Hand-over note: robotics laboratory, indoor mobile research robot with an unpowered trailer

The laboratory studies path planning for vehicles that cannot move sideways, including reversing a trailer. It wants one robot and one trailer, with no repeat order in sight. Its own staff will program it, change cards and add instruments, so they want open access and catalogue spares.

What they need:
- The trailer couples behind the robot's turning centre, not on it. It must fold at least 80° each way, with its angle known to 0.5°.
- 0.5 m/s, with 20 kg on the trailer, also up a 1:12 ramp.
- Position must be worked out from travel over the floor, even when a driven wheel slips.
- Obstacles sensed all round, out to 4 m.
- Doorways are 900 mm clear. Without the trailer it must turn on the spot in a corridor 1.7 m wide.
- For the goods lift: robot and trailer under 500 kg and, in line, under 2.8 m.
- 24 V on board, and at least two hours away from the charger.
- It carries their ten VME cards, 6U by 160 mm deep: four processors and six interface cards. They change these often.
- A flat place above everything else for their own sensors, with nothing higher than 1.1 m. People will lean on it: allow 300 N sideways at the top.
- An emergency stop within 800 mm of anyone standing beside it. A stop must not shut the computers down.
- With the power off it must hold on the ramp, yet one person must be able to push it clear on the level.

The site is dry, heated and has hard floors.

Cost: middle of the range. They will pay for good measurement, not for tooling.

We are a small special-machine builder with machining, sheet metal, welding and painting. Foundries, moulders, forges, grinding shops, gear cutters, board makers and the usual component catalogues are within reach.

## Design

**What the ramp and the trailer ask for**

I budget 400 kg for the robot and 15 kg for the trailer. Adding up the pieces gives nearer 425 and 16, so I size with those. With 20 kg of load the train weighs 461 kg. On 1:12 it needs 461 × 9.81 / 12 = 377 N, plus 2% rolling drag, 90 N. That is 467 N, or 33 N m at each of two wheels of 280 mm.

A trailer with jammed wheels can pull only until its tyres slide: 36 kg × 9.81 × 0.8 ≈ 280 N on the drawbar. Sideways at 0.9 m from the hitch, with a little of the weight on the hitch, the same grip puts some 240 N m on the swing stops.

**Turning inside 1.7 m**

Two wheels driven separately turn the robot on the spot without steering gear. The base is 1,220 × 760 over its bumper. With the axle at mid-length its corners sweep a radius of 682 mm. An axle 300 further back would sweep 957, a circle of 1.91 m, and fail the corridor.

Motor, gearbox, brake and encoder sit in line with each wheel. Each stack reaches 184 mm inward from its bracket, and 42 mm remains between the two. This saves a belt or bevel stage.

**Six wheels on an uneven floor**

Four casters stand at x ±460. At the foot of the ramp rigid ones would lift the drive wheels 19 mm. I buy sprung twin-wheel casters with 21 mm of bump, 400 N and 20 N/mm. Each drive wheel then keeps (4,170 − 1,600 − 76) / 2 ≈ 1,250 N on the level, the 76 N being on the odometers. At the ramp's foot it keeps about 480 N.

Droop is only 11 mm. At the crest the casters hang, the drive wheels carry everything, about 2,085 N each, and the robot rocks by about 1°.

**Drive units**

A 24 V, 250 W motor at 2,000 rpm through 40:1 gives 50 rpm, or 0.73 m/s. At the amplifier's 12.5 A it gives 0.09 × 12.5 × 40 × 0.85 = 38 N m, against 33 needed. The gearbox is good for 90 N m, against a 76 N m peak.

The gearbox carries no wheel load. The shaft runs in a 6205 and a 6204, 56.5 mm apart, with the wheel's middle 36.5 mm outside the larger one. At the crest the shaft sees 2,085 × 36.5 = 76 N m, or 50 MPa at 25 mm diameter. The 6205 takes 3.4 kN.

Each unit hangs on a 20 mm steel bracket, dowelled to its rail by a hole and a slot. The wheels' overhang spreads the brackets at the bottom, so an M10 stay ties them. The wheel slides 11 mm off its spigot and still clears the rim strip by 6, so it comes out from below.

Each 2 N m brake holds 80 N m at its wheel. Together they hold 1,140 N, against 377 N on the ramp. One cable and a hold-up handle release both. Let go, and they close.

**Measuring travel without the drive wheels**

Motor encoders count wheelspin as travel. A small measuring wheel 175 mm behind the axle would scrub sideways in every turn. So a thin ring wheel of 270 mm runs round each bearing housing, in line with the axle, on its own sprung swing plate with ±9 mm of travel. A 6:1 belt and 500 lines give 12,000 counts in 848 mm, or 0.07 mm each. Pulley spigot, tyre groove and bearing seat are turned in one chucking.

**The hitch**

The hitch lies 650 mm behind the axle, so its encoder's plug and lead stand clear behind the bumper. The drawbar is 900 mm from hitch to trailer axle. Folded to 90°, the trailer's front stays 200 mm from the bumper; at 700 mm it would touch.

A C-shaped frame of 7075 holds the upright shaft in two 6004 bearings, with a 12-bit encoder on top. At ±90° the drawbar meets rubber buffers 68 mm from the axis, with 240 / 0.068 = 3.5 kN. The 30 × 30 × 3 drawbar in S355 then sees about 90 MPa. A level pin behind the hitch lets it pitch ±10° at the ramp.

**Batteries as ballast**

I allow 500 W, so two hours need 1 kWh. A pack of about 50 kg would do. Four 6 V traction batteries give 7.9 kWh and weigh 176 kg. With these casters the light pack would take 620 N off each drive wheel and lift it at the ramp's foot. Softer casters would be the other way out; I accept the weight.

The batteries stand in a folded steel box at mid-length. Each is hoisted out through the white frame, whose opening is 484 × 630 over a box of 376 × 616.

**Rack, sonars and stops**

A 21-slot 6U rack stands on rubber mounts with its cards facing the rear. Thirty-two sonars ring the body, eight on each side and eight at each end, counting the corners. Each unplugs and unscrews from outside.

Four stop buttons, two at the front and one in each rear corner, act through a safety relay on contactor, brakes and amplifiers. The computers' converter is fed ahead of the contactor and stays on. Two flat plates stand on pillars above the top deck. The radio stands between the two rear buttons. The hitch encoder's lead runs straight down behind the rack, and near the hitch it hangs about 50 mm outside the bumper.

**Made once**

One set pays for no mould or casting pattern. Chassis and frame are sawn steel box section, mostly 40 × 40 × 3, MIG-welded. Sleeves welded into the tubes let bolts clamp both walls. Decks, panels and covers are laser-cut, and folded where they need flanges; the 10 mm deck takes threads directly. Hitch and drive pieces are milled or turned, and ground only at seats that need it. Casters, motors, gearboxes, most electrics and trailer wheels are bought.

**Cables, assembly and service**

Power runs from batteries through plug, 63 A fuse, isolator and fuse block on the box's front. Leads to the drives pass through four large grommets in the deck. Units on the top deck, and the terminal on the front shelf, have keyed plugs. With these and the aerial's lead undone, the deck lifts off, and their leads can be laid clear of the batteries.

Drive units and pivot blocks go on the welded chassis first, then the deck, then odometers and wheels from below. Casters, hitch, electrics, rack and empty battery box follow, then sonar belt and frame. Batteries, shelf, top deck and trailer come last.

**Check against the brief**

- Fold of 80°: met, 90° each way.
- Trailer angle to 0.5°: met on paper. The encoder step is 0.09° and play at the pitch pin about 0.18°.
- 0.5 m/s with 20 kg up 1:12: torque met, 33 of 38 N m. Grip at the ramp's foot is 2 × 480 × 0.6 = 576 N against 467: to be tested.
- Travel despite slip: met by the separate wheels; accuracy to be tested.
- Sensing to 4 m: to be tested. A tall load on the trailer hides what is behind it; sonars on the trailer would be needed, and aren't in the model yet.
- 900 mm doors: met, at most about 815 mm. Casters swung sideways reach 27 mm past the bumper and can catch, so they must move at least that far inward before release.
- Turning in 1.7 m: met, about 1.5 m including the hitch's tongue.
- Under 500 kg: met, 415 kg budgeted and about 441 by the piece sum; to be weighed.
- Under 2.8 m: met, 2.48 m.
- 24 V and two hours: met, 1 kWh of 7.9.
- Ten VME cards: met, 21 slots of 6U by 160 mm.
- Sensor place and height: met, top plate at 926 mm, screw heads just under 930.
- 300 N at the top: met in the pillars. With the push at the end of one arm of the top plate, the worst tall pillar sees up to 155 N × 155 mm, some 60 MPa of the 240 that 6061-T6 stands. Its M6 foot screw takes 24 N m over 8 mm, or 3 kN; the 5 mm deck round the sunk head has still to be worked out.
- Stop within 800 mm: met. The worst place is the middle of the front bumper, √(405² + 300²) = 504 mm from a button in plan. Someone there can stand √(800² − 300²) − 405 ≈ 335 mm further off. With both rear buttons on the left, the right rear corner would be about 650 mm from one, and someone 150 mm further off would be at the limit. That is too little for a stop. Beside the trailer's axle the nearest button is 1.06 m away: the laboratory must say whether it wants one there.
- Computers stay on after a stop: met.
- Holding on the ramp: met, 1,140 N from the brakes and 576 N of grip at its foot, against 377.
- Pushing by hand: to be tested. Rolling drag is about 83 N plus the gearboxes, and one hand must hold the release up.
- Cost: not costed.

Two more weak spots. The hitch's lowest bolts end 44 mm above the floor, and only about 13 mm remains when the robot reverses over the ramp's foot. The hitch also has no roll axis, so a trailer that is folded as the robot enters the ramp can lift a wheel. Both stay open: the hitch base must sit higher, and the drawbar needs a roll joint.

design.py (build123d, millimetres) builds the pieces and their assembly, and ends with product, the parts list, where each made piece names the folder of its shop programs. Its other words: bodies: what moves as one, the first standing still; joins: how the copies of a body hold; joints: a tree, each at 0 in the pose drawn; stops: copies that meet at the end of a range; couples: gears, screws, belts and cables; rolls: how it runs on the floor; springs: their two ends; cables: drawn only; order: each copy with the way it comes from, and how far; show: about six seconds of the product at work; along: threaded on before the wire is fixed; carries: the load of its use; yearly: how many are made in a year; spec: the ratings, loads, sizes and flows of such a product; drives: what moves each axis; tools: tool points with their payload. Part 1 of 5:

FILE: design.py
"""Hilare 2 bis, a mobile research robot with two driven wheels, and its trailer.

x points forward, y to the left; the origin is on the floor under the middle of the drive axle.
Names that end in _OUT are distances from the robot's middle plane. Copy 1 of a pair is the right one.
"""

import math
from functools import cache

from build123d import *


UP, DOWN, AHEAD, BACK, LEFT, RIGHT = (0, 0, 1), (0, 0, -1), (1, 0, 0), (-1, 0, 0), (0, 1, 0), (0, -1, 0)
SIDES = (-1, 1)
PITCH = {2.5: 0.45, 3: 0.5, 4: 0.7, 5: 0.8, 6: 1, 8: 1.25, 10: 1.5, 12: 1.75}
CORE = {3: 2.5, 4: 3.3, 5: 4.2, 6: 5, 8: 6.8, 10: 8.5, 12: 10.2}
CLEAR = {2.5: 2.9, 3: 3.4, 4: 4.5, 5: 5.5, 6: 6.6, 8: 9, 10: 11, 12: 13.5}
ROOMY = {3: 5.5, 4: 5, 5: 6.5}  # holes that take up a weldment's scatter, or leave room to set a piece
CLINCH = {3: (4.2, 6.3, 1.5), 4: (5.4, 7.9, 2)}  # self-clinching nuts: hole, body, height
SMALL_CLINCH_HOLE, CLINCH_HOLE = CLINCH[3][0], CLINCH[4][0]
RIVET_NUT_D, RIVET_NUT_L = 7, 12  # M5 blind rivet nut
SUNK_HEAD = 2.24  # ISO 10642 head, in diameters
BOND_PLAY = 0.03  # round a dowel that is set in retaining compound, or slides into its hole
DOWEL_D, DOWEL_OUT = 8, 10  # ISO 2338; how far it stands out of its piece
DOWEL_HOLE = DOWEL_D + BOND_PLAY
DOWEL_SLOT_L = DOWEL_HOLE + 2  # of two dowels, the first stands in a round hole and the second in a slot, so that their pitch is free by 1 each way
EDGE, MILLED_EDGE = 0.5, 0.3  # lead-ins on turned and on milled edges


def grid(xs, ys, *z):
    return [(x, y, *z) for x in xs for y in ys]


def pair(half):
    return (-half, half)


def ring(d, count, start=0, *z):
    return [(d / 2 * math.cos(a), d / 2 * math.sin(a), *z) for a in (math.radians(start + 360 * k / count) for k in range(count))]


# ---- Chassis and deck
DECK_L, DECK_W, DECK_R, DECK_T, DECK_Z = 1190, 730, 85, 10, 286
BUMPER_T, BUMPER_H, BUMPER_Z = 15, 38, 246
TUBE, TUBE_WALL, TUBE_R = 40, 3, 5
CHASSIS_TOP = DECK_Z - DECK_T
CHASSIS_Z = CHASSIS_TOP - TUBE / 2
CHASSIS_LOW = CHASSIS_TOP - TUBE
RIM_T, RIM_H = 8, 30  # the steel strip behind the bumper
JIG_HOLE = 10  # in the rim, for two ground bars that pass through the dowel holes of both rails and hold them in line for welding
RAIL_Y, CROSS_X, END_CROSS_X = 245, 305, 550  # ladder frame
RAIL_IN, RAIL_OUT = RAIL_Y - TUBE / 2, RAIL_Y + TUBE / 2
RAIL_L, OUTRIGGER_L = DECK_L - 2 * RIM_T, DECK_W / 2 - RIM_T - RAIL_OUT
RIM_WEB, RIM_WEB_Z = (DECK_L / 2 - RIM_T - END_CROSS_X - TUBE / 2, 400, 6), 259  # leads a bump at either end into the cross member
DECK_SCREW_X = (-572, -315, 315, 572)
SLEEVE_D, SLEEVE_HOLE, SLEEVE_WALL, SLEEVE_L = 14, 14.5, 2.5, TUBE - TUBE_WALL  # welded in and dressed flush, so that a bolt loads both walls of a tube
WHEEL_SLOT, WHEEL_SLOT_Y = (120, 88), 310  # with room to slide a wheel off its spigot
GROMMET_X, GROMMET_Y, GROMMET_D, GROMMET_BORE = 250, 60, 50, 42

# ---- Casters
CASTER_X, CASTER_Y, CASTER_TRAIL, CASTER_D = 460, 265, 60, 150
CASTER_HOLES = grid(pair(40), pair(52.5))  # the usual 105 x 80 pattern
CASTER_PLATE = (120, 670, 10)
CASTER_TOP, CASTER_FLANGE = CHASSIS_LOW - CASTER_PLATE[2], 6
CASTER_PIVOT, CASTER_STOP = (-44, 79), (-38, 127)
CASTER_SWING = (-6, 12)  # 11 mm down and 21 up; the foot of a 1:12 ramp takes 19
CASTER_SPRING_X, CASTER_SPRING_Z, CASTER_SPRING_D, CASTER_CUP_D, CASTER_CUP_L = (-120, -56), 176, 36, 50, 13
CASTER_SPRING_WIRE = 4.5  # 5.8 active coils, 83 long when free, 23 N/mm
CASTER_TYRE_W, CASTER_TYRE_Y, CASTER_CORE_D = 32, 34, 116
CASTER_LOAD, CASTER_RATE = 400, 20  # N and N/mm at the wheel; each drive wheel keeps 1250 N on the level and 480 at the foot of that ramp

# ---- Drive units
WHEEL_D, WHEEL_CORE_D, WHEEL_W, WHEEL_OUT = 280, 240, 48, 292
AXLE_Z = WHEEL_D / 2
WHEEL_RECESS_D, WHEEL_HOLE_D, WHEEL_HOLE_AT = 78, 16, (-10, 58)
CAP_D, CAP_T, CAP_WELL_D, CAP_WELL = 70, 8, 38, 4
RATIO = 40
BRACKET_T, BRACKET_HALF, BRACKET_TOP_HALF, BRACKET_DROP, BRACKET_WAIST = 20, 90, 145, 82, 65
BRACKET_OUT = RAIL_IN - BRACKET_T
BRACKET_BOLT_X, BRACKET_DOWEL_X = (-130, -100, 100, 130), (0, 80)
STAY_X, STAY_Z, STAY_L = -70, 72, 480  # an M10 rod ties the two brackets against the wheels' overhang
BIG_BEARING = (25, 52, 15, 33.6)  # 6205: bore, outside, width, inner ring
TAIL_BEARING = (20, 47, 14, 28.6)  # 6204
SMALL_BEARING = (20, 42, 12, 27)  # 6004
RING_BEARING = (100, 125, 13, 108)  # 61820
SEAT_FIT, BORE_FIT, SLIDE_FIT = 0.01, 0.02, 0.02  # ground k5 seats; N7 bores for outer rings that turn, H7 for those that stand
END_FLOAT = 0.2  # of a shaft between its two bearing shoulders
HOUSING_D, HOUSING_NOSE_D, HOUSING_FLANGE_D, HOUSING_FLANGE_T, HOUSING_PCD, HOUSING_BORE = 64, 61, 110, 12, 90, 41
GEAR_PILOT, GEAR_BORE_L = 3, 34
HOUSING_OUT, HOUSING_L = BRACKET_OUT + GEAR_PILOT + 1, 79
CIRCLIP_GROOVE, CIRCLIP_T = (19, -1.3, 0), 1.2  # DIN 471 20: diameter, from z, to z
CIRCLIP_BACK, CIRCLIP_TIP, CIRCLIP_LUG = 2.6, 1.2, 4
HOUSING_SPIGOT = RAIL_IN - HOUSING_OUT
BEARING_OUT = (HOUSING_OUT + 7, HOUSING_OUT + HOUSING_L - 1 - BIG_BEARING[2])
SHAFT_END_D, SHAFT_END_L, SHAFT_COLLAR_D = 20, 44, 31
SHAFT_FLANGE_D, SHAFT_FLANGE_T, WHEEL_SPIGOT = 70, 12, 10  # the wheel is centred on the flange, and comes off inside the rim strip
SHAFT_L = WHEEL_OUT + WHEEL_SPIGOT - BEARING_OUT[0]
HUB_SCREW, HUB_SCREW_HOLE = 12, 14
WHEEL_PINS, WHEEL_PIN_L, WHEEL_PIN_PLAY = ring(50, 2, 90), 40, 0.1
GEAR_KEY = (6, 6, 28, 3.5, -27)  # DIN 6885: width, height, length, depth in the shaft, middle along the shaft
GEAR_L, MOTOR_L, BRAKE_L, TACHO_L = 70, 60, 32, 22
MOTOR_OUT = BRACKET_OUT - GEAR_L
BRAKE_OUT = MOTOR_OUT - MOTOR_L
TACHO_OUT = BRAKE_OUT - BRAKE_L
MOTOR_FLANGE_D, MOTOR_FLANGE_T, MOTOR_PCD, BRAKE_PCD, TACHO_PCD = 156, 8, 142, 72, 42
MOTOR_SHAFT_D, MOTOR_FLAT = 12, 5.5
BELLY_T, BELLY_TOP, BELLY_SCREW_X = 2, 195, pair(45)
BELLY_LOW = AXLE_Z - BRACKET_DROP - BELLY_T
BELLY_SCREWS = grid(BELLY_SCREW_X, pair(RAIL_IN - BRACKET_T / 2))

# ---- Brake release: one Bowden cable draws both brakes' levers together while a handle under the front shelf is held up.
# It has no latch: let go, it drops, and the brakes close
LEVER_Z, LEVER_T, LEVER_R, LEVER_SWING, YOKE_BORE = -12, 8, 88, 8, 88
RELEASE, RELEASE_AT, RELEASE_SCREWS = (60, 50, 66), (385, 115), grid((0,), pair(17))
RELEASE_DROP, RELEASE_DRUM, RELEASE_SWING = 32, 48, 60
HANDLE_L, HANDLE_W, HANDLE_T, GRIP_D, GRIP_L = 160, 16, 8, 22, 105
BOWDEN_AT, BOWDEN_HOLE, BOWDEN_BORE = (GROMMET_X, RELEASE_AT[1]), 16, 8  # its own grommet in the deck

# ---- Odometers
ODO_D, ODO_CORD, ODO_RIM_D, ODO_RIM_W, ODO_BOSS_D, ODO_W, ODO_OUT = 270, 6, 263, 10, 164, 13, 270
ODO_SPIGOT_D, ODO_SPIGOT_L, ODO_SPIGOT_PLAY = 134, 3, 0.05  # centres the ring pulley; turned in one chucking with the bearing seat and the tyre's groove
RING_OUT = ODO_OUT - ODO_SPIGOT_L  # the thin bearing lies flush with the spigot
ODO_Z = ODO_D / 2
SWING_T, SWING_OUT, SWING_RANGE = 5, 247, 3
SWING_OUTLINE = [(-242, -25), (-208, -25), (-100, -85), (100, -85), (182, 15), (182, 78), (-208, 78), (-208, 5), (-242, 5)]
PIVOT_X, PIVOT_Z, PIVOT_D, BUSH_D, BUSH_FLANGE = -175, 190, 12, 16, 2
BLOCK_X, BLOCK_LOW, BLOCK_T, BLOCK_BOLT_X, BLOCK_DOWEL_X = (-276, -155), 165, 30, (-222, -175), (-198, -260)  # the block ends clear of the cross member's weld
BLOCK_OUT = RAIL_IN - BLOCK_T
ROD_X, ROD_OUT, ROD_L, ROD_GRIP = -223, BLOCK_OUT + BLOCK_T / 2, 130, 15
LUG, LUG_Z, LUG_SCREW = (38, 55, 10), 118, 11
SPRING_D, SPRING_WIRE, SPRING_L, SPRING_FREE, SPRING_COILS = 22, 2, 42, 53, 7  # with its own weight the wheel presses on the floor with 38 N
STOP_PIN_X, STOP_PIN_D, STOP_PIN_L = 72, 10, 45
HUB_BORE, HUB_PILOT_D, HUB_COLLAR_D, HUB_COLLAR_T, HUB_PCD = 93, 98, 122, 7, 111
PULLEY_W, PULLEY_PCD, PULLEY_TEETH, PINION_TEETH, BELT_PITCH, BELT_T = 10, 148, 108, 18, 5, 1.5  # HTD 5M
GROOVE_R, GROOVE_DEPTH, GROOVE_FLARE, TOOTH_TIP_R = 1.6, 2.2, 6, 0.5  # for the belt's 3.05 x 2.06 tooth
PITCH_LINE, PULLEY_RECESS = 0.57, ODO_SPIGOT_L + 0.2
PULLEY_OUT = ODO_OUT - PULLEY_W
ENCODER_X, ENCODER_Z = 149, 180
ENCODER_D, ENCODER_L = 58, 54
ODO_PILOT_D, ODO_PILOT_L, ODO_PCD, ODO_SHAFT_D, ODO_SHAFT_L = 36, 10, 48, 10, 20  # 58 mm clamping flange

# ---- Frame and top
POST_X, POST_Y, FRAME_TOP = 262, 335, 760
SPAN_X, SPAN_Y = 2 * POST_X - TUBE, 2 * POST_Y - TUBE
BEAM_Z = FRAME_TOP - TUBE / 2
TAIL_X, TAIL_H = -570, 30
TAIL_L, TAIL_Z = -TAIL_X - POST_X - TUBE / 2, FRAME_TOP - TAIL_H / 2
GUSSET, GUSSET_T, GUSSET_COPE = 97, 3, 15
FRAME_BOLT_X, VENT_X, VENT_D = 200, 158, 6
LAMP_X, LAMP_D, LAMP_L = -400, 8, 42
TOP_T = 5
TOP_Z = FRAME_TOP + TOP_T
TOP_SCREW_X, TOP_SCREW_Y = 150, 120
PILLAR_D, STAR_T, UPPER_Z, LOWER_Z, LOWER_PILLAR_X = 16, 6, 920, 891, (-397, 83)
UPPER_STAR = [(130, 125), (297, 340), (265, 370), (85, 230)]  # one arm
LOWER_STAR = [(110, 125), (110, 362), (62, 362), (25, 240), (-90, 240), (-245, 362), (-425, 362), (-425, 318), (-135, 125)]  # the left half
STOP_BUTTONS = [(205, -300), (205, 300), (-492, 296), (-492, -296)]
STOP_SCREWS = [(-18, 0), (18, 0)]
RADIO, RADIO_AT = (146, 155, 70), (-497, -30)
MODEM, MODEM_AT = (225, 90, 30), (-268, -272)
GYRO, GYRO_AT = (70, 60, 30), (10, -220)
JOYSTICK, JOYSTICK_AT = (130, 90, 45), (-345, 60)
AERIAL_AT = (-78, -270)
TOP_UNITS = {  # place, screws and sockets
    "Radio": (RADIO_AT, grid((-15, 55), (-25, 55)), [(17, 21), (-11, 27)]),
    "Modem": (MODEM_AT, [(-90, 0), (90, 0)], [(50, 10)]),
    "Gyro": (GYRO_AT, [(-24, 0), (24, 0)], [(0, 0)]),
    "Joystick": (JOYSTICK_AT, [(-45, 0), (45, 0)], [(0, 25)]),
    "Aerial": (AERIAL_AT, [(-18, 0), (18, 0)], []),
}
TOP_CABLE_HOLE, COAX_HOLES = 22, [(-477, -37), AERIAL_AT]
UNIT_SOCKET, LEAD_PLUG, LEAD_PLUG_GRIP = (14, 8), (20, 14), 6

# ---- Sonar belt
BELT_X, BELT_Y, BELT_H, FACET, PANEL_T = 558, 350, 156, 42, 3
PANEL_FOOT, PANEL_LIP, FOOT_SCREW, LIP_SCREW = 42, 22, 31, 13  # flanges and their screws from the outer face
END_FLANGE, END_SCREWS = 295, (-210, 0, 210)
SIDE_L, SIDE_X, SIDE_SCREWS = 219, 398.5, pair(80)
MIDDLE_L, MIDDLE_H, MIDDLE_Y, MIDDLE_FOOT = 480, 166, 352, 34
MIDDLE_COPE = (6, 9)  # length and height; the foot lies flat on the sill, clear of the posts' welds
END_SONARS, SIDE_SONARS, MIDDLE_SONARS = [105 * (k - 2.5) for k in range(6)], pair(56.5), [14 + 115 * (k - 1.5) for k in range(4)]
SONAR, SONAR_R, SONAR_Z, SONAR_SCREW = (45, 135, 25), 6, 80, 59
SONAR_SCREW_WELL = (6.5, 5)  # diameter, depth
SONAR_POCKET, SONAR_POCKET_R, SONAR_WINDOW = (36, 100, 21), 6, (30, 92)
SONAR_GATE = (62, 12)  # width and depth; the header's latches span 58 when they are open
SONAR_BOARD, SONAR_BOARD_R, BOARD_T, BOARD_PLAY = (40, 106), 4, 1.6, 0.2
EYE_D, EYE_Y, EYE_PIN = 24, 35, 5
BOARD_TOP = BOARD_T + BOARD_PLAY
PLUG_PIN_X, PLUG_PITCH, PLUG_L, PLUG_EARS, PLUG_H = -10.5, 2.54, 44.8, 37.9, 8.8  # DIN 41651 right-angle header, 2 x 10 ways; pin 1 is in the row furthest from its mouth
PLUG_BACK, PLUG_SEAT, PLUG_WALL, PLUG_MOUTH = (PLUG_PIN_X - x for x in (-1.2, 5.9, 12, 15.5))
LATCH = (6, 3.5, 5)  # how far it stands out of the header, width, thickness
IDC_SOCKET = (10, 30.4, 6)  # 2 x 10 ways at 2.54, DIN 41651
IDC_X, IDC_Z = PLUG_SEAT - IDC_SOCKET[0], BOARD_TOP + PLUG_H / 2
RIBBON_SLOT, RIBBON_T, BIGHT_T = (9, 34), 0.9, 2  # the socket passes through the slot, on a bight of the bus
SPARE_SLOT, SPARE_SLOT_X = (RIBBON_SLOT[1], 5), MIDDLE_L / 2 - 7  # at the end of a middle panel
RIBBON_W, RIBBON_DEPTH, END_REACH, SIDE_REACH, MIDDLE_REACH = 25.4, 8, 31, 46, 60
COVER_T, REAR_COVER_X, REAR_COVER_Y = 3, -526, 262
COVER_Z = DECK_Z + BELT_H
COVER_TOP = COVER_Z + COVER_T

# ---- Front shelf
COLUMN_X, COLUMN_Y = 397, 300
SHELF_Z, SHELF_T, SHELF_END, SHELF_HALF, SHELF_FLANGE, SHELF_SCREW_Y = 712, 4, 420, 320, 44, 290
TERMINAL, TERMINAL_AT, TERMINAL_SCREWS = (122, 360, 34), (359, -95), grid((0,), pair(140))

# ---- Batteries
BATTERY, BATTERY_GAP, BATTERY_PLAY = (176, 296, 350), 12, 3  # J305 case; air between two of them, and to the walls
BATTERY_EYE, BATTERY_EYE_SLOT, BATTERY_EYE_Y = (72, 12, 32), (48, 18), 136  # moulded on each end of the lid, for the two hooks of a sling
BATTERY_VENTS = grid((0,), (-80, 40, 80))
BATTERY_SPACER = (120, 8, 30)  # on the floor between two batteries; each stands in a bay that is 5 larger than its case
BOX_T, BOX_H, BOX_FOOT, BOX_BOLT_X, BOX_BOLT_Y = 3, 350, 30, 206, 70
BATTERY_X, BATTERY_Y = ((size + BATTERY_GAP) / 2 for size in BATTERY[:2])
BOX_X, BOX_Y = (size + BATTERY_GAP / 2 + BATTERY_PLAY + BOX_T for size in BATTERY[:2])
BATTERY_TOP = DECK_Z + BOX_T + BATTERY[2]
POLES, POLE_H, POLE_CAP_H = grid(pair(55), (-115,)), 18, 30
CLAMP_BAR, CLAMP_WALL, TIE_ROD_L = (2 * (BOX_BOLT_X + 16), 40, 20), 3, 390  # channel, with its back down
TIE_TUBE_L = 350  # sleeve tube on each rod: the nut is drawn down on it with 20 N m, and the bar carries only the pads
BATTERY_PAD = (100, CLAMP_BAR[1], 10)  # foam under the bar, drawn free; squeezed by a third, each presses on its lid with about 300 N
BOX_LUG_W, BOX_LUG_H, BOX_LUG_R = 26, 80, 30  # not for lifting: the box is fitted empty, and each battery is hoisted in by its own eyes
NAME_PLATE, NAME_PLATE_AT = (278, 80, 2), (33, 606)
BATTERY_PLUG, BATTERY_PLUG_Y, BATTERY_PLUG_Z = (16, 37, 81), -286, 629  # a mated pair of SB50 housings
BATTERY_PLUG_SCREWS = grid(pair(19.1 / 2), (-19,))

# ---- Rack: IEEE 1101 subrack, 6U by 84 HP
CAGE_X, CAGE_Z, CAGE_DEPTH, CAGE_H, CAGE_HALF, CAGE_EARS = -478, 593, 190, 266, 218.5, 482.6
SLOT_PITCH, CARD, CARD_SCREW_Z, CARD_SOCKET_Z = 20.32, (160, 233.35), 127.5, 65  # VME double Eurocard
CAGE_HANDLE, CAGE_HANDLE_Y, CAGE_HANDLE_Z = (8, 26), 227, (-108, -22)  # rod, reach
CAGE_SIDE_SCREWS = grid((146,), (-18, -3)) + grid((23, 98), (87,))
INTERFACE_SLOTS, PROCESSOR_SLOTS = (-7, -5, -3, -1, 1, 3), (5, 7, 8, 9)
CRADLE_X, CRADLE_L, CRADLE_Z, CRADLE_H, CRADLE_T, CRADLE_SCREW, CRADLE_SCREW_Z = -394, 136, 445, 53, 3, 50, 484
MOUNTS, MOUNT_D, MOUNT_H = grid(pair(49), pair(200)), 25, 20
FAN, FAN_T, FAN_HOLE, FAN_Y, FAN_SCREWS = 119, 38, 112, (-122, 0, 122), [(-52.5, -52.5), (52.5, 52.5)]
CONVERTER, CONVERTER_Z, CONVERTER_SCREWS = (44, 420, 135), -20, grid(pair(180), pair(75))

# ---- Electrics on the deck and the battery box
FOOT_T = 4
DECK_UNITS = {  # places and screws
    "Amplifier": ([(400, -235), (400, 235)], grid(pair(60), (0,))),
    "Contactor": ([(345, 120)], grid((0,), pair(33))),
    "Safety relay": ([(480, 115)], grid((0,), pair(48))),
    "Minus bar": ([(345, -135)], grid((0,), pair(45))),
    "Junction box": ([(-485, 0)], grid((0,), pair(178))),
}
SWITCH_PLATE, SWITCH_Z = (290, 140, 8), 540  # on the front of the battery box, within reach under the shelf
SWITCH_UNITS = {
    "Fuse holder": ([(-85, 0)], grid((0,), pair(45))),
    "Charge fuse": ([(-122, 0)], grid((0,), pair(45))),
    "Isolator": ([(-15, 0)], [(-24, -52), (24, 52)]),
    "Fuse block": ([(70, 0)], grid((0,), pair(45))),
}
TIE_H = 10  # from the foot of a cable tie to its cable
JUNCTION, JUNCTION_FUSES = (46, 340, 34), grid((-10,), range(55, 146, 30))
STOP_BOARD, STOP_BOARD_R, STOP_BOARD_AT, STOP_BOARD_HOLES, STOP_BOARD_LIFT = (100, 110), 3, (450, -25), grid(pair(45), pair(50)), 10
STOP_PLUGS = {
    **dict(zip(("right brake", "charger", "right amplifier", "enable"), grid((-30, -12, 6, 26), (-46,)))),
    **dict(zip(("left brake", "release", "left amplifier", "contactor"), grid((-30, -12, 6, 26), (46,)))),
    "relay": (24, 30), "supply": (42, -26),
}
VH_PITCH, VH_PEG_D, VH_PEG = 3.96, 1.45, (1.5, 3.4)  # JST VH shrouded headers: the locating peg lies so far from pin 1
VH_POLES = {"right brake": 2, "left brake": 2, "contactor": 4, "relay": 8}
STOP_PEGS = [(STOP_PLUGS[name][0] - ((poles - 1) * VH_PITCH + VH_PEG[0]) / 2, STOP_PLUGS[name][1] + VH_PEG[1] / 2) for name, poles in VH_POLES.items()]
SOCKET, SOCKET_Y, SOCKET_SCREW = (50, 50, 55), -322, 17

# ---- Hitch, about its own axis
HITCH_X, HITCH_POSE, HITCH_RANGE = -650, 44, 90
HITCH_POST, HITCH_LOW, HITCH_PLATE_T, HITCH_GAP = (40, 60), 58, 15, 69
HITCH_FLOOR = HITCH_LOW + HITCH_PLATE_T
HITCH_CEILING = HITCH_FLOOR + HITCH_GAP
HITCH_TOP = HITCH_CEILING + HITCH_PLATE_T
HITCH_NOSE, HITCH_BACK = -38, -HITCH_X - END_CROSS_X - HITCH_POST[0] / 2
HITCH_BASE_W, UPRIGHT_W, UPRIGHT_T = 170, 90, 20
UPRIGHT_X = HITCH_BACK - UPRIGHT_T / 2
UPRIGHT_BOLTS = grid(pair(15), (90, 125))
FIT_BOLT_Y, FIT_BOLT_D, FIT_BOLT_L = 32, 10, 100  # ISO 7379; two of them line up and clamp base, upright and top
ENCODER_PILOT_D, ENCODER_PCD, ENCODER_SHAFT_D, ENCODER_SHAFT_L = 50, 42, 6, 10  # 58 mm synchro flange
HITCH_SHAFT_D, HITCH_STUB_L, CROSS_PIN = 24, 14, (5, 36)
BELL_D, BELL_FOOT_D, BELL_FOOT_H, BELL_H, BELL_BORE, BELL_WEB, BELL_PCD = 60, 68, 14, 27, 50, 4, 59
BELL_SPIGOT_D, BELL_SPIGOT_H = BELL_BORE - 0.05, 3  # on the hitch top; centres the bell, and so the encoder's shaft, on the bearing seat
BAR, BAR_WALL, BAR_R, BAR_Z, BAR_START, BAR_END = 30, 3, 5, 110, -32, -930
KNUCKLE_W, KNUCKLE_H, PITCH_X, PITCH_PIN_D, PITCH_RANGE = 36, 16, -48, 10, 10
TONGUE_W, TONGUE_ROOT, TONGUE_REACH = 23.4, -22, 46  # inside the drawbar
TONGUE_LEAD, TONGUE_LEAD_ANGLE = 4, 20  # on each side of the nose
TONGUE_LEAD_L = TONGUE_LEAD / math.tan(math.radians(TONGUE_LEAD_ANGLE))
KNUCKLE_CHEEK = (KNUCKLE_W - TONGUE_W) / 2
BUFFER_D, BUFFER_H, BUFFER_Y = 35, 35, 68  # 10 mm of rubber over the drawbar's whole height
BUFFER_PIN_D, BUFFER_PIN_L, BUFFER_FOOT_D, BUFFER_FOOT_H, BUFFER_SPIGOT_D = 15, 32, 30, 17, 16  # the steel post in each rubber cap
BUFFERS, BUFFER_WASHER = grid(((BAR + BUFFER_D) / 2,), pair(BUFFER_Y)), (10.5, 28, 4)  # DIN 6340

# ---- Trailer, about the hitch axis
TRAILER_X, TRAILER_TRACK, TRAILER_TYRE_W, TRAILER_RIM_D, TRAILER_HUB_W = -900, 500, 58, 165, 60
HOOP, HOOP_R, HOOP_T, HOOP_H, HOOP_Z = 610, 65, 4, 45, 152
TRAILER_BUMPER_H, TRAILER_BUMPER_Z = 45, HOOP_Z - 3
CROSS_TUBE_X, CROSS_TUBE_L = (TRAILER_X, -670), 420
STRINGER, STRINGER_Y = 20, 165
HUB_SPACER_D, HUB_SPACER_WALL, HUB_SPACER_L = 25, 2, TRAILER_HUB_W - 2 * SMALL_BEARING[2]  # between the inner rings
STRINGER_Z = AXLE_Z + BAR / 2 + STRINGER / 2
FLOOR, FLOOR_T, FLOOR_Z, FLOOR_NOTCH = HOOP - 2 * HOOP_T - 2, 2, STRINGER_Z + STRINGER / 2, 290
TRAY, TRAY_Z = (FLOOR, 420, 6), FLOOR_Z + FLOOR_T
HUB_OUT = (TRAILER_TRACK - TRAILER_HUB_W) / 2
REFLECTOR, REFLECTOR_X, REFLECTOR_Z = (20, 12, 4), -671, 187

# ---- Turned pieces, as steps (diameter, from z, to z): outside, then inside
_bore, _seat, _width, _ = BIG_BEARING
_span = BEARING_OUT[1] - BEARING_OUT[0]
_flange = SHAFT_L - SHAFT_FLANGE_T
_shoulders = (BEARING_OUT[0] + TAIL_BEARING[2] + END_FLOAT - HOUSING_OUT, BEARING_OUT[1] - HOUSING_OUT)
HOUSING_SEATS, SHAFT_SEATS = (TAIL_BEARING[1] + SLIDE_FIT, _seat + SLIDE_FIT), (TAIL_BEARING[0] + SEAT_FIT, _bore + SEAT_FIT)
HOUSING_STEPS = (
    [(HOUSING_D - 0.03, 0, HOUSING_SPIGOT), (HOUSING_FLANGE_D, HOUSING_SPIGOT, HOUSING_SPIGOT + HOUSING_FLANGE_T), (HOUSING_NOSE_D, HOUSING_SPIGOT + HOUSING_FLANGE_T, HOUSING_L)],
    [(HOUSING_SEATS[0], 0, _shoulders[0]), (HOUSING_BORE, *_shoulders), (HOUSING_SEATS[1], _shoulders[1], HOUSING_L)],
)
SHAFT_STEPS = (
    [
        (SHAFT_END_D - 0.03, -SHAFT_END_L, 0), (SHAFT_SEATS[0], 0, TAIL_BEARING[2]), (_bore - 0.2, TAIL_BEARING[2], _span), (SHAFT_SEATS[1], _span, _span + _width),
        (SHAFT_COLLAR_D, _span + _width, _flange), (SHAFT_FLANGE_D - 0.05, _flange, SHAFT_L),
    ],
    [],
)
WHEEL_STEPS = ([(WHEEL_CORE_D - 0.1, 0, WHEEL_W)], [(SHAFT_FLANGE_D, 0, WHEEL_SPIGOT), (HUB_SCREW_HOLE, WHEEL_SPIGOT, WHEEL_W - CAP_T), (WHEEL_RECESS_D, WHEEL_W - CAP_T, WHEEL_W)])
CAP_STEPS = ([(CAP_D, 0, CAP_T)], [(CLEAR[HUB_SCREW], 0, CAP_T - CAP_WELL), (CAP_WELL_D, CAP_T - CAP_WELL, CAP_T)])
_hub_seat, _ring_seat = RING_OUT - SWING_OUT - SWING_T, RING_BEARING[2] - ODO_SPIGOT_L
HUB_STEPS = (
    [(HUB_PILOT_D - 0.05, 0.5 - SWING_T, 0), (HUB_COLLAR_D, 0, HUB_COLLAR_T), (105, HUB_COLLAR_T, _hub_seat), (RING_BEARING[0] - 0.05, _hub_seat, _hub_seat + RING_BEARING[2])],
    [(HUB_BORE, 0.5 - SWING_T, _hub_seat + RING_BEARING[2])],
)
ODO_STEPS = (
    [(ODO_SPIGOT_D - ODO_SPIGOT_PLAY, -ODO_SPIGOT_L, 0), (ODO_RIM_D, 0, ODO_RIM_W), (ODO_BOSS_D, ODO_RIM_W, ODO_W)],
    [(RING_BEARING[1] - BORE_FIT, -ODO_SPIGOT_L, _ring_seat), (RING_BEARING[1] - 6, _ring_seat, ODO_W)],
)
_collar, _journal = SWING_OUT - RAIL_IN - BUSH_FLANGE, BLOCK_T + 2 * BUSH_FLANGE + 0.4
PIVOT_STEPS = ([(PIVOT_D - 0.04, -_collar - _journal - 4, -_collar), (24, -_collar, 0), (PIVOT_D - 0.03, 0, SWING_T - 0.5)], [])
PIVOT_GROOVE = (9, -_collar - _journal - 1.15, -_collar - _journal)  # DIN 6799 9
_seat_l = SMALL_BEARING[2]
HITCH_SHAFT_STEPS = (
    [(SMALL_BEARING[0] + SEAT_FIT, -_seat_l, 0), (HITCH_SHAFT_D - 0.03, 0, HITCH_GAP), (SMALL_BEARING[0] + SEAT_FIT, HITCH_GAP, HITCH_GAP + _seat_l), (ENCODER_SHAFT_D, HITCH_GAP + _seat_l, HITCH_GAP + _seat_l + HITCH_STUB_L)],
    [],
)
BELL_STEPS = (
    [(BELL_FOOT_D, 0, BELL_FOOT_H), (BELL_D, BELL_FOOT_H, BELL_H + 3)],
    [(BELL_BORE, 0, BELL_H - BELL_WEB), (24, BELL_H - BELL_WEB, BELL_H), (ENCODER_PILOT_D, BELL_H, BELL_H + 3)],
)
BUFFER_PIN_STEPS = ([(BUFFER_SPIGOT_D - 0.03, 1 - HITCH_PLATE_T, 0), (BUFFER_FOOT_D, 0, BUFFER_FOOT_H), (BUFFER_PIN_D, BUFFER_FOOT_H, BUFFER_FOOT_H + BUFFER_PIN_L)], [])
PITCH_PIN_STEPS = ([(PITCH_PIN_D - 0.04, -BAR - 4.5, 0), (14, 0, 3)], [])
PITCH_PIN_GROOVE = (8, -BAR - 1.85, -BAR - 0.8)  # DIN 6799 8
_shoulder = HUB_OUT - CROSS_TUBE_L / 2
STUB_STEPS = ([(BAR - 2 * BAR_WALL - 0.4, -25, 0), (32, 0, 3), (26, 3, _shoulder), (SMALL_BEARING[0] - 0.03, _shoulder, _shoulder + TRAILER_HUB_W - 0.5)], [])
TALL_PILLAR_STEPS = ([(PILLAR_D, 0, UPPER_Z - TOP_Z)], [])
SHORT_PILLAR_STEPS = ([(PILLAR_D, 0, LOWER_Z - TOP_Z)], [])
RACK_PILLAR_STEPS = ([(MOUNT_D, 0, CRADLE_Z - MOUNT_H - DECK_Z)], [])
PILLAR_THREAD, SHAFT_THREAD, PIVOT_THREAD, STUB_THREAD, BUFFER_THREAD = (6, 15), (HUB_SCREW, 22), (6, 12), (8, 21), (10, 19)  # size, depth


# ---- Features that many pieces share
STANDING = (Align.CENTER, Align.CENTER, Align.MIN)
HANGING = (Align.CENTER, Align.CENTER, Align.MAX)
CUT = Mode.SUBTRACT


def facing(at, way):
    """A place whose z axis points along way."""
    return Location(Plane(origin=at, z_dir=way))


def block(xs, ys, zs, mode=Mode.ADD):
    with Locations((xs[0], ys[0], zs[0])):
        Box(xs[1] - xs[0], ys[1] - ys[0], zs[1] - zs[0], align=Align.MIN, mode=mode)


def disc(d, z0, z1, at=((0, 0),), mode=Mode.ADD):
    with Locations(*[(x, y, z0) for x, y in at]):
        Cylinder(d / 2, z1 - z0, align=STANDING, mode=mode)


def boss(d, length, points, way):
    with Locations(*[facing(p, way) for p in points]):
        Cylinder(d / 2, length, align=STANDING)


def drill(d, depth, points, way=UP):
    """Holes that enter the face which looks along way."""
    with Locations(*[facing(p, way) for p in points]):
        Cylinder(d / 2, depth, align=HANGING, mode=CUT)


def drill_blind(d, depth, points, way=UP):
    drill(d, depth, points, way)
    with Locations(*[facing(p, way) * Pos(0, 0, -depth) for p in points]):
        Cone(0, d / 2, 0.3 * d, align=HANGING, mode=CUT)


def tap_blind(size, depth, points, way=UP):
    """A thread, with its core hole three pitches deeper."""
    drill_blind(CORE[size], depth + 3 * PITCH[size], points, way)
    drill(size, depth, points, way)


def countersink(size, depth, points, way=UP):
    drill(CLEAR[size], depth, points, way)
    head = SUNK_HEAD * size / 2
    with Locations(*[facing(p, way) for p in points]):
        Cone(0, head, head, align=HANGING, mode=CUT)


def lead_in(d, points, way=UP):
    """The chamfer at the mouth of a milled bore."""
    with Locations(*[facing(p, way) for p in points]):
        Cone(d / 2 - MILLED_EDGE, d / 2 + MILLED_EDGE, 2 * MILLED_EDGE, align=HANGING, mode=CUT)


def sleeved(points, way=UP, size=8, through=TUBE):
    """Bolt holes through a tube: the sleeve enters by the near wall and stands on the far one."""
    drill(SLEEVE_HOLE, TUBE_WALL, points, way)
    drill(CLEAR[size], through, points, way)


def tapped(size, depth, points, way=UP):
    """The threads of a bought unit."""
    return [{"male": False, "d": size, "pitch": PITCH[size], "from": list(p), "to": list(Vector(p) - Vector(way) * depth)} for p in points]


def cut_threads(threads):
    for t in threads:
        way = Vector(t["from"]) - Vector(t["to"])
        drill(t["d"], way.length, [t["from"]], way)


def turned_outline(steps):
    """Half the section of a turned piece as (radius, z): up the outside, down the inside, with its edges broken."""
    outside, inside = steps
    inside = inside or [(0, outside[0][1], outside[-1][2])]
    corners = [(d / 2, z) for d, *zs in outside for z in zs] + [(d / 2, z) for d, *zs in inside for z in zs][::-1]
    points = []
    for a, b, c in zip(corners[-1:] + corners, corners, corners[1:] + corners[:1]):
        come, go = Vector(b) - Vector(a), Vector(c) - Vector(b)
        if b[0] and come.cross(go).Z > 0 and min(come.length, go.length) > 2 * EDGE:
            points += [tuple(Vector(b) - come.normalized() * EDGE)[:2], tuple(Vector(b) + go.normalized() * EDGE)[:2]]
        else:
            points.append(b)
    return points


def turn(points):
    with BuildSketch(Plane.XZ, mode=Mode.PRIVATE) as half:
        Polygon(*points, align=None)
    revolve(Plane.XZ * half.sketch_local, axis=Axis.Z)


def groove(d, z0, z1, outside):
    with Locations((0, 0, z0)):
        Cylinder(outside / 2, z1 - z0, align=STANDING, mode=CUT)
        Cylinder(d / 2, z1 - z0, align=STANDING)


def box_tube(length, w=TUBE, h=TUBE, wall=TUBE_WALL, r=TUBE_R):
    """Along x, about its middle."""
    with BuildSketch(mode=Mode.PRIVATE) as section:
        RectangleRounded(w, h, r)
        RectangleRounded(w - 2 * wall, h - 2 * wall, r - wall, mode=CUT)
    extrude(Plane.YZ * section.sketch, length / 2, both=True)


def rounded_corners(corners, r):
    """For each inner corner of a line: where its bend starts, its middle and where it ends, each with its direction."""
    for a, b, c in zip(corners, corners[1:], corners[2:]):
        come, go = (b - a).normalized(), (c - b).normalized()
        half = math.radians(come.get_angle(go)) / 2
        leg, bulge = r * math.tan(half), r / math.cos(half) - r
        yield [(b - come * leg, come), (b + (go - come).normalized() * bulge, come + go), (b + go * leg, go)]


def folded(points, t):
    """The section of a sheet whose outer face runs through points, turning left at each; inside radius t + 1."""
    corners = [Vector(p) for p in points]
    normals = [Vector(0, 0, 1).cross(b - a).normalized() for a, b in zip(corners, corners[1:])]
    inner = [p + (m + n) * (t / (1 + m.dot(n))) for p, m, n in zip(corners, normals[:1] + normals, normals + normals[-1:])]
    with BuildSketch(mode=Mode.PRIVATE) as section:
        with BuildLine():
            for side, r in ((corners, 2 * t + 1), (inner, t + 1)):
                last = side[0]
                for (start, _), (middle, _), (end, _) in rounded_corners(side, r):
                    Line(last, start)
                    ThreePointArc(start, middle, end)
                    last = end
                Line(last, side[-1])
            Line(corners[0], inner[0])
            Line(corners[-1], inner[-1])
        make_face()
    return section.sketch


def rounded(points, r):
    with BuildSketch(mode=Mode.PRIVATE) as outline:
        Polygon(*points, align=None)
        fillet(outline.vertices(), r)
    return outline.sketch


def plate(length, width, t, r=0, z=0, mode=Mode.ADD):
    with BuildSketch(mode=Mode.PRIVATE) as outline:
        RectangleRounded(length, width, r) if r else Rectangle(length, width)
    extrude(Pos(0, 0, z) * outline.sketch, t, mode=mode)


def hoop(length, width, r, t, h):
    plate(length, width, h, r)
    plate(length - 2 * t, width - 2 * t, h, r - t, mode=CUT)


def hexagon(flats, z0, z1, mode=Mode.ADD):
    with BuildSketch(mode=Mode.PRIVATE) as section:
        RegularPolygon(flats / 2, 6, major_radius=False)
    extrude(Pos(0, 0, z0) * section.sketch, z1 - z0, mode=mode)


def moved(points, by, *z):
    return [(x + by[0], y + by[1], *z) for x, y, *_ in points]


# ---- Chassis: MIG-welded box section, painted black
JIG_X, DOWEL_SLOT_X = pair(BLOCK_DOWEL_X[0]), pair(BRACKET_DOWEL_X[1]) + pair(BLOCK_DOWEL_X[1])


def make_rail():
    """Its dowel holes and slots are finished in one set-up before it is welded in; the round ones pass both walls."""
    with BuildPart() as part:
        box_tube(RAIL_L)
        sleeved(grid(DECK_SCREW_X, (0,), -TUBE / 2), DOWN)
        sleeved(grid(BRACKET_BOLT_X + pair(BLOCK_BOLT_X[0]) + pair(BLOCK_BOLT_X[1]), (-TUBE / 2,), 0), RIGHT)  # drilled for either side
        drill(DOWEL_HOLE, TUBE, grid((BRACKET_DOWEL_X[0], *JIG_X), (TUBE / 2,), 0), LEFT)
        with BuildSketch(Plane.XZ.offset(-TUBE / 2)):
            with Locations(*grid(DOWEL_SLOT_X, (0,))):
                SlotOverall(DOWEL_SLOT_L, DOWEL_HOLE)
        extrude(amount=TUBE_WALL, mode=CUT)
    return part.part


def make_sleeve(length=SLEEVE_L):
    with BuildPart() as part:
        disc(SLEEVE_D, -length, 0)
        disc(SLEEVE_D - 2 * SLEEVE_WALL, -length, 0, mode=CUT)
    return part.part


def make_short_sleeve():
    return make_sleeve(BAR - BAR_WALL)


def make_cross_member():
    with BuildPart() as part:
        box_tube(2 * RAIL_IN)
        drill(VENT_D, TUBE_WALL, grid(pair(VENT_X), (0,), -TUBE / 2), DOWN)
    return part.part


def make_outrigger():
    """Carries a post of the frame; its two holes vent the weld, and in the right front one take the rivet nuts of the charging socket."""
    with BuildPart() as part:
        box_tube(OUTRIGGER_L)
        middle = SOCKET_Y + RAIL_OUT + OUTRIGGER_L / 2
        drill(RIVET_NUT_D, TUBE_WALL, grid((middle - SOCKET_SCREW, middle + SOCKET_SCREW), (0,), -TUBE / 2), DOWN)
    return part.part


def make_rim_strip():
    with BuildPart() as part:
        hoop(DECK_L, DECK_W, DECK_R, RIM_T, RIM_H)
        split(bisect_by=Plane.XZ)
        drill(JIG_HOLE, RIM_T, grid(JIG_X, (-DECK_W / 2,), RIM_H - TUBE / 2), RIGHT)
    return part.part


def make_rim_web():
    with BuildPart() as part:
        plate(*RIM_WEB)
    return part.part


def make_caster_plate():
    with BuildPart() as part:
        plate(*CASTER_PLATE, r=10)
        drill(10, CASTER_PLATE[2], [p for y in pair(CASTER_Y) for p in moved(CASTER_HOLES, (0, y), CASTER_PLATE[2])])
    return part.part


def make_hitch_post():
    """x runs down from its top."""
    length = CHASSIS_LOW - HITCH_LOW
    with BuildPart() as part:
        box_tube(length, HITCH_POST[1], HITCH_POST[0])
        sleeved([(CHASSIS_LOW - length / 2 - z, y, HITCH_POST[0] / 2) for y, z in UPRIGHT_BOLTS])
    return part.part


FOOT_SCREWS = grid(pair(BELT_X - FOOT_SCREW), END_SCREWS) + grid([s * SIDE_X + u for s in SIDES for u in SIDE_SCREWS], pair(BELT_Y - FOOT_SCREW))
TIE_RODS = grid(pair(BOX_BOLT_X), pair(BATTERY_Y))
UNIT_SCREWS = [p for places, screws in DECK_UNITS.values() for at in places for p in moved(screws, at)]


def make_deck():
    with BuildPart() as part:
        plate(DECK_L, DECK_W, DECK_T, DECK_R)
        with BuildSketch():
            with Locations(*grid((0,), pair(WHEEL_SLOT_Y))):
                RectangleRounded(*WHEEL_SLOT, 8)
        extrude(amount=DECK_T, mode=CUT)
        holes = [
            (GROMMET_D, grid(pair(GROMMET_X), pair(GROMMET_Y))),
            (BOWDEN_HOLE, [BOWDEN_AT]),
            (CLEAR[6], moved(MOUNTS, (CRADLE_X, 0))),
            (8, grid(DECK_SCREW_X, pair(RAIL_Y)) + grid(pair(FRAME_BOLT_X), pair(POST_Y)) + grid(pair(BOX_BOLT_X), pair(BOX_BOLT_Y)) + TIE_RODS),
            (5, FOOT_SCREWS),
            (4, UNIT_SCREWS),
            (3, moved(STOP_BOARD_HOLES, STOP_BOARD_AT)),
        ]
        for d, points in holes:
            disc(d, 0, DECK_T, points, CUT)
    return part.part


# ---- Drive units
def make_drive_bracket():
    """About the axle, y up. Housing and gearbox are piloted in the one bore."""
    top, shoulder = CHASSIS_TOP - 1 - AXLE_Z, CHASSIS_LOW - AXLE_Z
    half = [(BRACKET_HALF, -BRACKET_DROP), (BRACKET_HALF, BRACKET_WAIST), (BRACKET_TOP_HALF, shoulder), (BRACKET_TOP_HALF, top)]
    with BuildPart() as part:
        extrude(rounded(half + [(-x, y) for x, y in half[::-1]], 10), BRACKET_T)
        disc(HOUSING_D, 0, BRACKET_T, mode=CUT)
        lead_in(HOUSING_D, [(0, 0, BRACKET_T)])
        disc(CLEAR[8], 0, BRACKET_T, ring(HOUSING_PCD, 4, 45) + grid(BRACKET_BOLT_X, (CHASSIS_Z - AXLE_Z,)), CUT)
        disc(STOP_PIN_D + BOND_PLAY, 0, BRACKET_T, [(STOP_PIN_X, ODO_Z - AXLE_Z)], CUT)
        disc(DOWEL_HOLE, 0, BRACKET_T, grid(BRACKET_DOWEL_X, (CHASSIS_Z - AXLE_Z,)), CUT)
        with BuildSketch():  # the stay goes in from below
            with Locations((STAY_X, -BRACKET_DROP)):
                SlotCenterToCenter(2 * (BRACKET_DROP + STAY_Z - AXLE_Z), CLEAR[10], rotation=90)
        extrude(amount=BRACKET_T, mode=CUT)
        tap_blind(5, 10, grid(BELLY_SCREW_X, (-BRACKET_DROP,), BRACKET_T / 2), RIGHT)
    return part.part


def make_bearing_housing():
    """Each outer ring slides into its seat from its own end."""
    with BuildPart() as part:
        turn(turned_outline(HOUSING_STEPS))
        disc(CLEAR[8], HOUSING_SPIGOT, HOUSING_SPIGOT + HOUSING_FLANGE_T, ring(HOUSING_PCD, 4, 45), CUT)
    return part.part


def make_wheel_shaft():
    width, _, length, depth, middle = GEAR_KEY
    with BuildPart() as part:
        turn(turned_outline(SHAFT_STEPS))
        groove(*CIRCLIP_GROOVE, SHAFT_END_D + 1)
        with BuildSketch(Plane.YZ.offset(SHAFT_END_D / 2 - depth)):
            with Locations((0, middle)):
                SlotOverall(length, width, rotation=90)
        extrude(amount=depth, mode=CUT)
        disc(DOWEL_D + WHEEL_PIN_PLAY, SHAFT_L - SHAFT_FLANGE_T, SHAFT_L, WHEEL_PINS, CUT)
        tap_blind(*SHAFT_THREAD, [(0, 0, SHAFT_L)])
    return part.part


def make_drive_wheel():
    """The hub screw clamps it to the shaft's flange, and two pins take the torque."""
    with BuildPart() as part:
        turn(turned_outline(WHEEL_STEPS))
        disc(DOWEL_HOLE, 0, WHEEL_W, WHEEL_PINS, CUT)
        disc(WHEEL_HOLE_D, 0, WHEEL_W, [WHEEL_HOLE_AT], CUT)
    return part.part


def make_hub_cap():
    with BuildPart() as part:
        turn(turned_outline(CAP_STEPS))
    return part.part


def make_belly_cover():
    half, height = BRACKET_HALF + 1 + BELLY_T, BELLY_TOP - BELLY_LOW
    with BuildPart() as part:
        extrude(Plane.XZ * folded([(-half, height), (-half, 0), (half, 0), (half, height)], BELLY_T), RAIL_IN, both=True)
        disc(ROOMY[5], 0, BELLY_T, BELLY_SCREWS, CUT)
    return part.part


# ---- Odometers
def make_swing_plate():
    """About the ring wheel's axis, y up. The encoder shifts in its wide holes to tighten the belt."""
    pivot, pin, encoder = Vector(PIVOT_X, PIVOT_Z - ODO_Z), Vector(STOP_PIN_X, 0), (ENCODER_X, ENCODER_Z - ODO_Z)
    arm = pin - pivot
    travel = round(2 * arm.length * math.radians(SWING_RANGE), 1)
    with BuildPart() as part:
        extrude(rounded(SWING_OUTLINE, 6), SWING_T)
        with BuildSketch():
            with Locations(pin):
                SlotOverall(travel + STOP_PIN_D, STOP_PIN_D + 2, rotation=90 + math.degrees(math.atan2(arm.Y, arm.X)))
        extrude(amount=SWING_T, mode=CUT)
        disc(HUB_PILOT_D, 0, SWING_T, mode=CUT)
        disc(PIVOT_D, 0, SWING_T, [(pivot.X, pivot.Y)], CUT)
        disc(ODO_PILOT_D + ROOMY[3] - 3, 0, SWING_T, [encoder], CUT)
        disc(ROOMY[3], 0, SWING_T, moved(ring(ODO_PCD, 3, 90), encoder), CUT)
        disc(CLEAR[4], 0, SWING_T, ring(HUB_PCD, 4) + moved(grid(pair(LUG_SCREW), (0,)), (ROD_X, LUG_Z + LUG[2] / 2 - ODO_Z)), CUT)
    return part.part


def make_odometer_hub():
    with BuildPart() as part:
        turn(turned_outline(HUB_STEPS))
        disc(4, 0, HUB_COLLAR_T, ring(HUB_PCD, 4), CUT)
    return part.part


def make_odometer_wheel():
    with BuildPart() as part:
        turn(turned_outline(ODO_STEPS))
        with Locations((0, 0, ODO_RIM_W / 2)):
            Torus((ODO_D - ODO_CORD) / 2, ODO_CORD / 2, mode=CUT)
        disc(4, 0, ODO_W, ring(PULLEY_PCD, 4, 45), CUT)
    return part.part


def pulley_d(teeth):
    return teeth * BELT_PITCH / math.pi - 2 * PITCH_LINE

def groove_circle(teeth):
    return pulley_d(teeth) - 2 * (GROOVE_DEPTH - GROOVE_R)


def toothed(teeth, z0=0, z1=PULLEY_W):
    """HTD 5M grooves: a round root, flanks that open outward, and rounded tips."""
    rim, flare = pulley_d(teeth) / 2, math.radians(GROOVE_FLARE)
    root = Vector(-math.sin(flare), math.cos(flare)) * GROOVE_R
    mouth = root + Vector(math.cos(flare), math.sin(flare)) * GROOVE_DEPTH
    with BuildSketch(mode=Mode.PRIVATE) as gap:
        with BuildLine():
            ThreePointArc(root, (-GROOVE_R, 0), (root.X, -root.Y))
            Polyline((root.X, -root.Y), (mouth.X, -mouth.Y), mouth, root)
        make_face()
    with BuildSketch(mode=Mode.PRIVATE) as section:
        Circle(rim)
        with PolarLocations(groove_circle(teeth) / 2, teeth, 180 / teeth):
            add(gap.sketch, mode=CUT)
        fillet([v for v in section.vertices() if Vector(v).length > rim - 0.01 and abs(v.Y) > 0.01], TOOTH_TIP_R)
    extrude(Pos(0, 0, z0) * section.sketch, z1 - z0)


PULLEY_BORE = RING_BEARING[1] - 6


def make_ring_pulley():
    """Its recess sits on the wheel's spigot, and the lip behind it keeps the outer ring of the thin bearing."""
    with BuildPart() as part:
        toothed(PULLEY_TEETH)
        drill(ODO_SPIGOT_D, PULLEY_RECESS, [(0, 0, PULLEY_W)])
        lead_in(ODO_SPIGOT_D, [(0, 0, PULLEY_W)])
        disc(PULLEY_BORE, 0, PULLEY_W, mode=CUT)
        disc(CLEAR[4], 0, PULLEY_W, ring(PULLEY_PCD, 4, 45), CUT)
    return part.part


ROD_THREAD = (10, ROD_GRIP + 2, [(ROD_X - PIVOT_X, BLOCK_LOW - PIVOT_Z, BLOCK_T / 2)], RIGHT)


def make_pivot_block():
    """About the pivot, y up."""
    x0, x1 = (x - PIVOT_X for x in BLOCK_X)
    low, top = BLOCK_LOW - PIVOT_Z, CHASSIS_TOP - 1 - PIVOT_Z
    with BuildPart() as part:
        extrude(rounded([(x0, low), (x1, low), (x1, top), (x0, top)], 6), BLOCK_T)
        disc(BUSH_D, 0, BLOCK_T, mode=CUT)
        lead_in(BUSH_D, [(0, 0, BLOCK_T)])
        lead_in(BUSH_D, [(0, 0, 0)], DOWN)
        disc(CLEAR[8], 0, BLOCK_T, [(x - PIVOT_X, CHASSIS_Z - PIVOT_Z) for x in BLOCK_BOLT_X], CUT)
        disc(DOWEL_HOLE, 0, BLOCK_T, [(x - PIVOT_X, CHASSIS_Z - PIVOT_Z) for x in BLOCK_DOWEL_X], CUT)
        tap_blind(*ROD_THREAD)
    return part.part


def make_pivot_pin():
    with BuildPart() as part:
        turn(turned_outline(PIVOT_STEPS))
        groove(*PIVOT_GROOVE, PIVOT_D)
        tap_blind(*PIVOT_THREAD, [(0, 0, PIVOT_STEPS[0][-1][2])])
    return part.part


def make_spring_lug():
    """Its face y = 0 lies on the swing plate."""
    half, reach, t = LUG[0] / 2, LUG[1], LUG[2]
    with BuildPart() as part:
        with BuildSketch() as outline:
            Polygon((-half, 0), (half, 0), (half, reach), (-half, reach), align=None)
            fillet(outline.vertices().group_by(Axis.Y)[-1], 8)
            with Locations((0, SWING_OUT - ROD_OUT)):
                SlotOverall(20, 12, mode=CUT)
        extrude(amount=t)
        tap_blind(4, 12, grid(pair(LUG_SCREW), (0,), t / 2), RIGHT)
    return part.part


def make_odometer_spring():
    with BuildPart() as part:
        disc(SPRING_D, 0, SPRING_L)
        disc(SPRING_D - 2 * SPRING_WIRE, 0, SPRING_L, mode=CUT)
    return part.part


# ---- Frame: MIG-welded box section, painted white
def make_post():
    with BuildPart() as part:
        box_tube(FRAME_TOP - DECK_Z)
    return part.part


def make_sill():
    with BuildPart() as part:
        box_tube(SPAN_X)
        sleeved(grid(pair(FRAME_BOLT_X), (0,), TUBE / 2))
        drill(VENT_D, TUBE_WALL, grid(pair(VENT_X), (-TUBE / 2,), 0), RIGHT)
    return part.part


def make_side_beam():
    with BuildPart() as part:
        box_tube(SPAN_X)
        drill(RIVET_NUT_D, TUBE_WALL, grid(pair(TOP_SCREW_X), (0,), TUBE / 2))
        drill(VENT_D, TUBE_WALL, grid((-VENT_X - 32, 0, VENT_X + 32), (-TUBE / 2,), 0), RIGHT)
    return part.part


def make_cross_beam():
    with BuildPart() as part:
        box_tube(SPAN_Y)
        drill(RIVET_NUT_D, TUBE_WALL, grid(pair(SHELF_SCREW_Y), (-TUBE / 2,), 0), RIGHT)
    return part.part


def make_tail_beam():
    with BuildPart() as part:
        box_tube(TAIL_L, h=TAIL_H)
        drill(LAMP_D, TUBE, [(LAMP_X - TAIL_X - TAIL_L / 2, TUBE / 2, 0)], LEFT)
        drill(VENT_D, TUBE, [((TUBE - TAIL_L) / 2, TUBE / 2, 0)], LEFT)  # vents the rear beam's weld
    return part.part


def make_rear_beam():
    with BuildPart() as part:
        box_tube(SPAN_Y, h=TAIL_H)
        drill(RIVET_NUT_D, TUBE_WALL, grid(pair(TOP_SCREW_Y), (0,), TAIL_H / 2))
    return part.part


def make_gusset():
    with BuildPart() as part:
        with BuildSketch():
            Polygon((-GUSSET_COPE, 0), (-GUSSET, 0), (-GUSSET, -6), (-6, -GUSSET), (0, -GUSSET), (0, -GUSSET_COPE), align=None)
        extrude(amount=GUSSET_T)
    return part.part


# ---- Top deck and the two star plates
TOP_SCREWS = grid(pair(TOP_SCREW_X), pair(POST_Y)) + grid((TAIL_X + TUBE / 2,), pair(TOP_SCREW_Y))
TALL_PILLARS, SHORT_PILLARS = grid(pair(POST_X), pair(POST_Y)), grid(LOWER_PILLAR_X, pair(POST_Y))
TOP_UNIT_SCREWS = [p for at, screws, _ in TOP_UNITS.values() for p in moved(screws, at)] + [p for at in STOP_BUTTONS for p in moved(STOP_SCREWS, at)]
TOP_SOCKETS = {name: moved(sockets, at) for name, (at, _, sockets) in TOP_UNITS.items()} | {"Stop button base": STOP_BUTTONS}
TOP_PLUGS = [p for sockets in TOP_SOCKETS.values() for p in sockets]
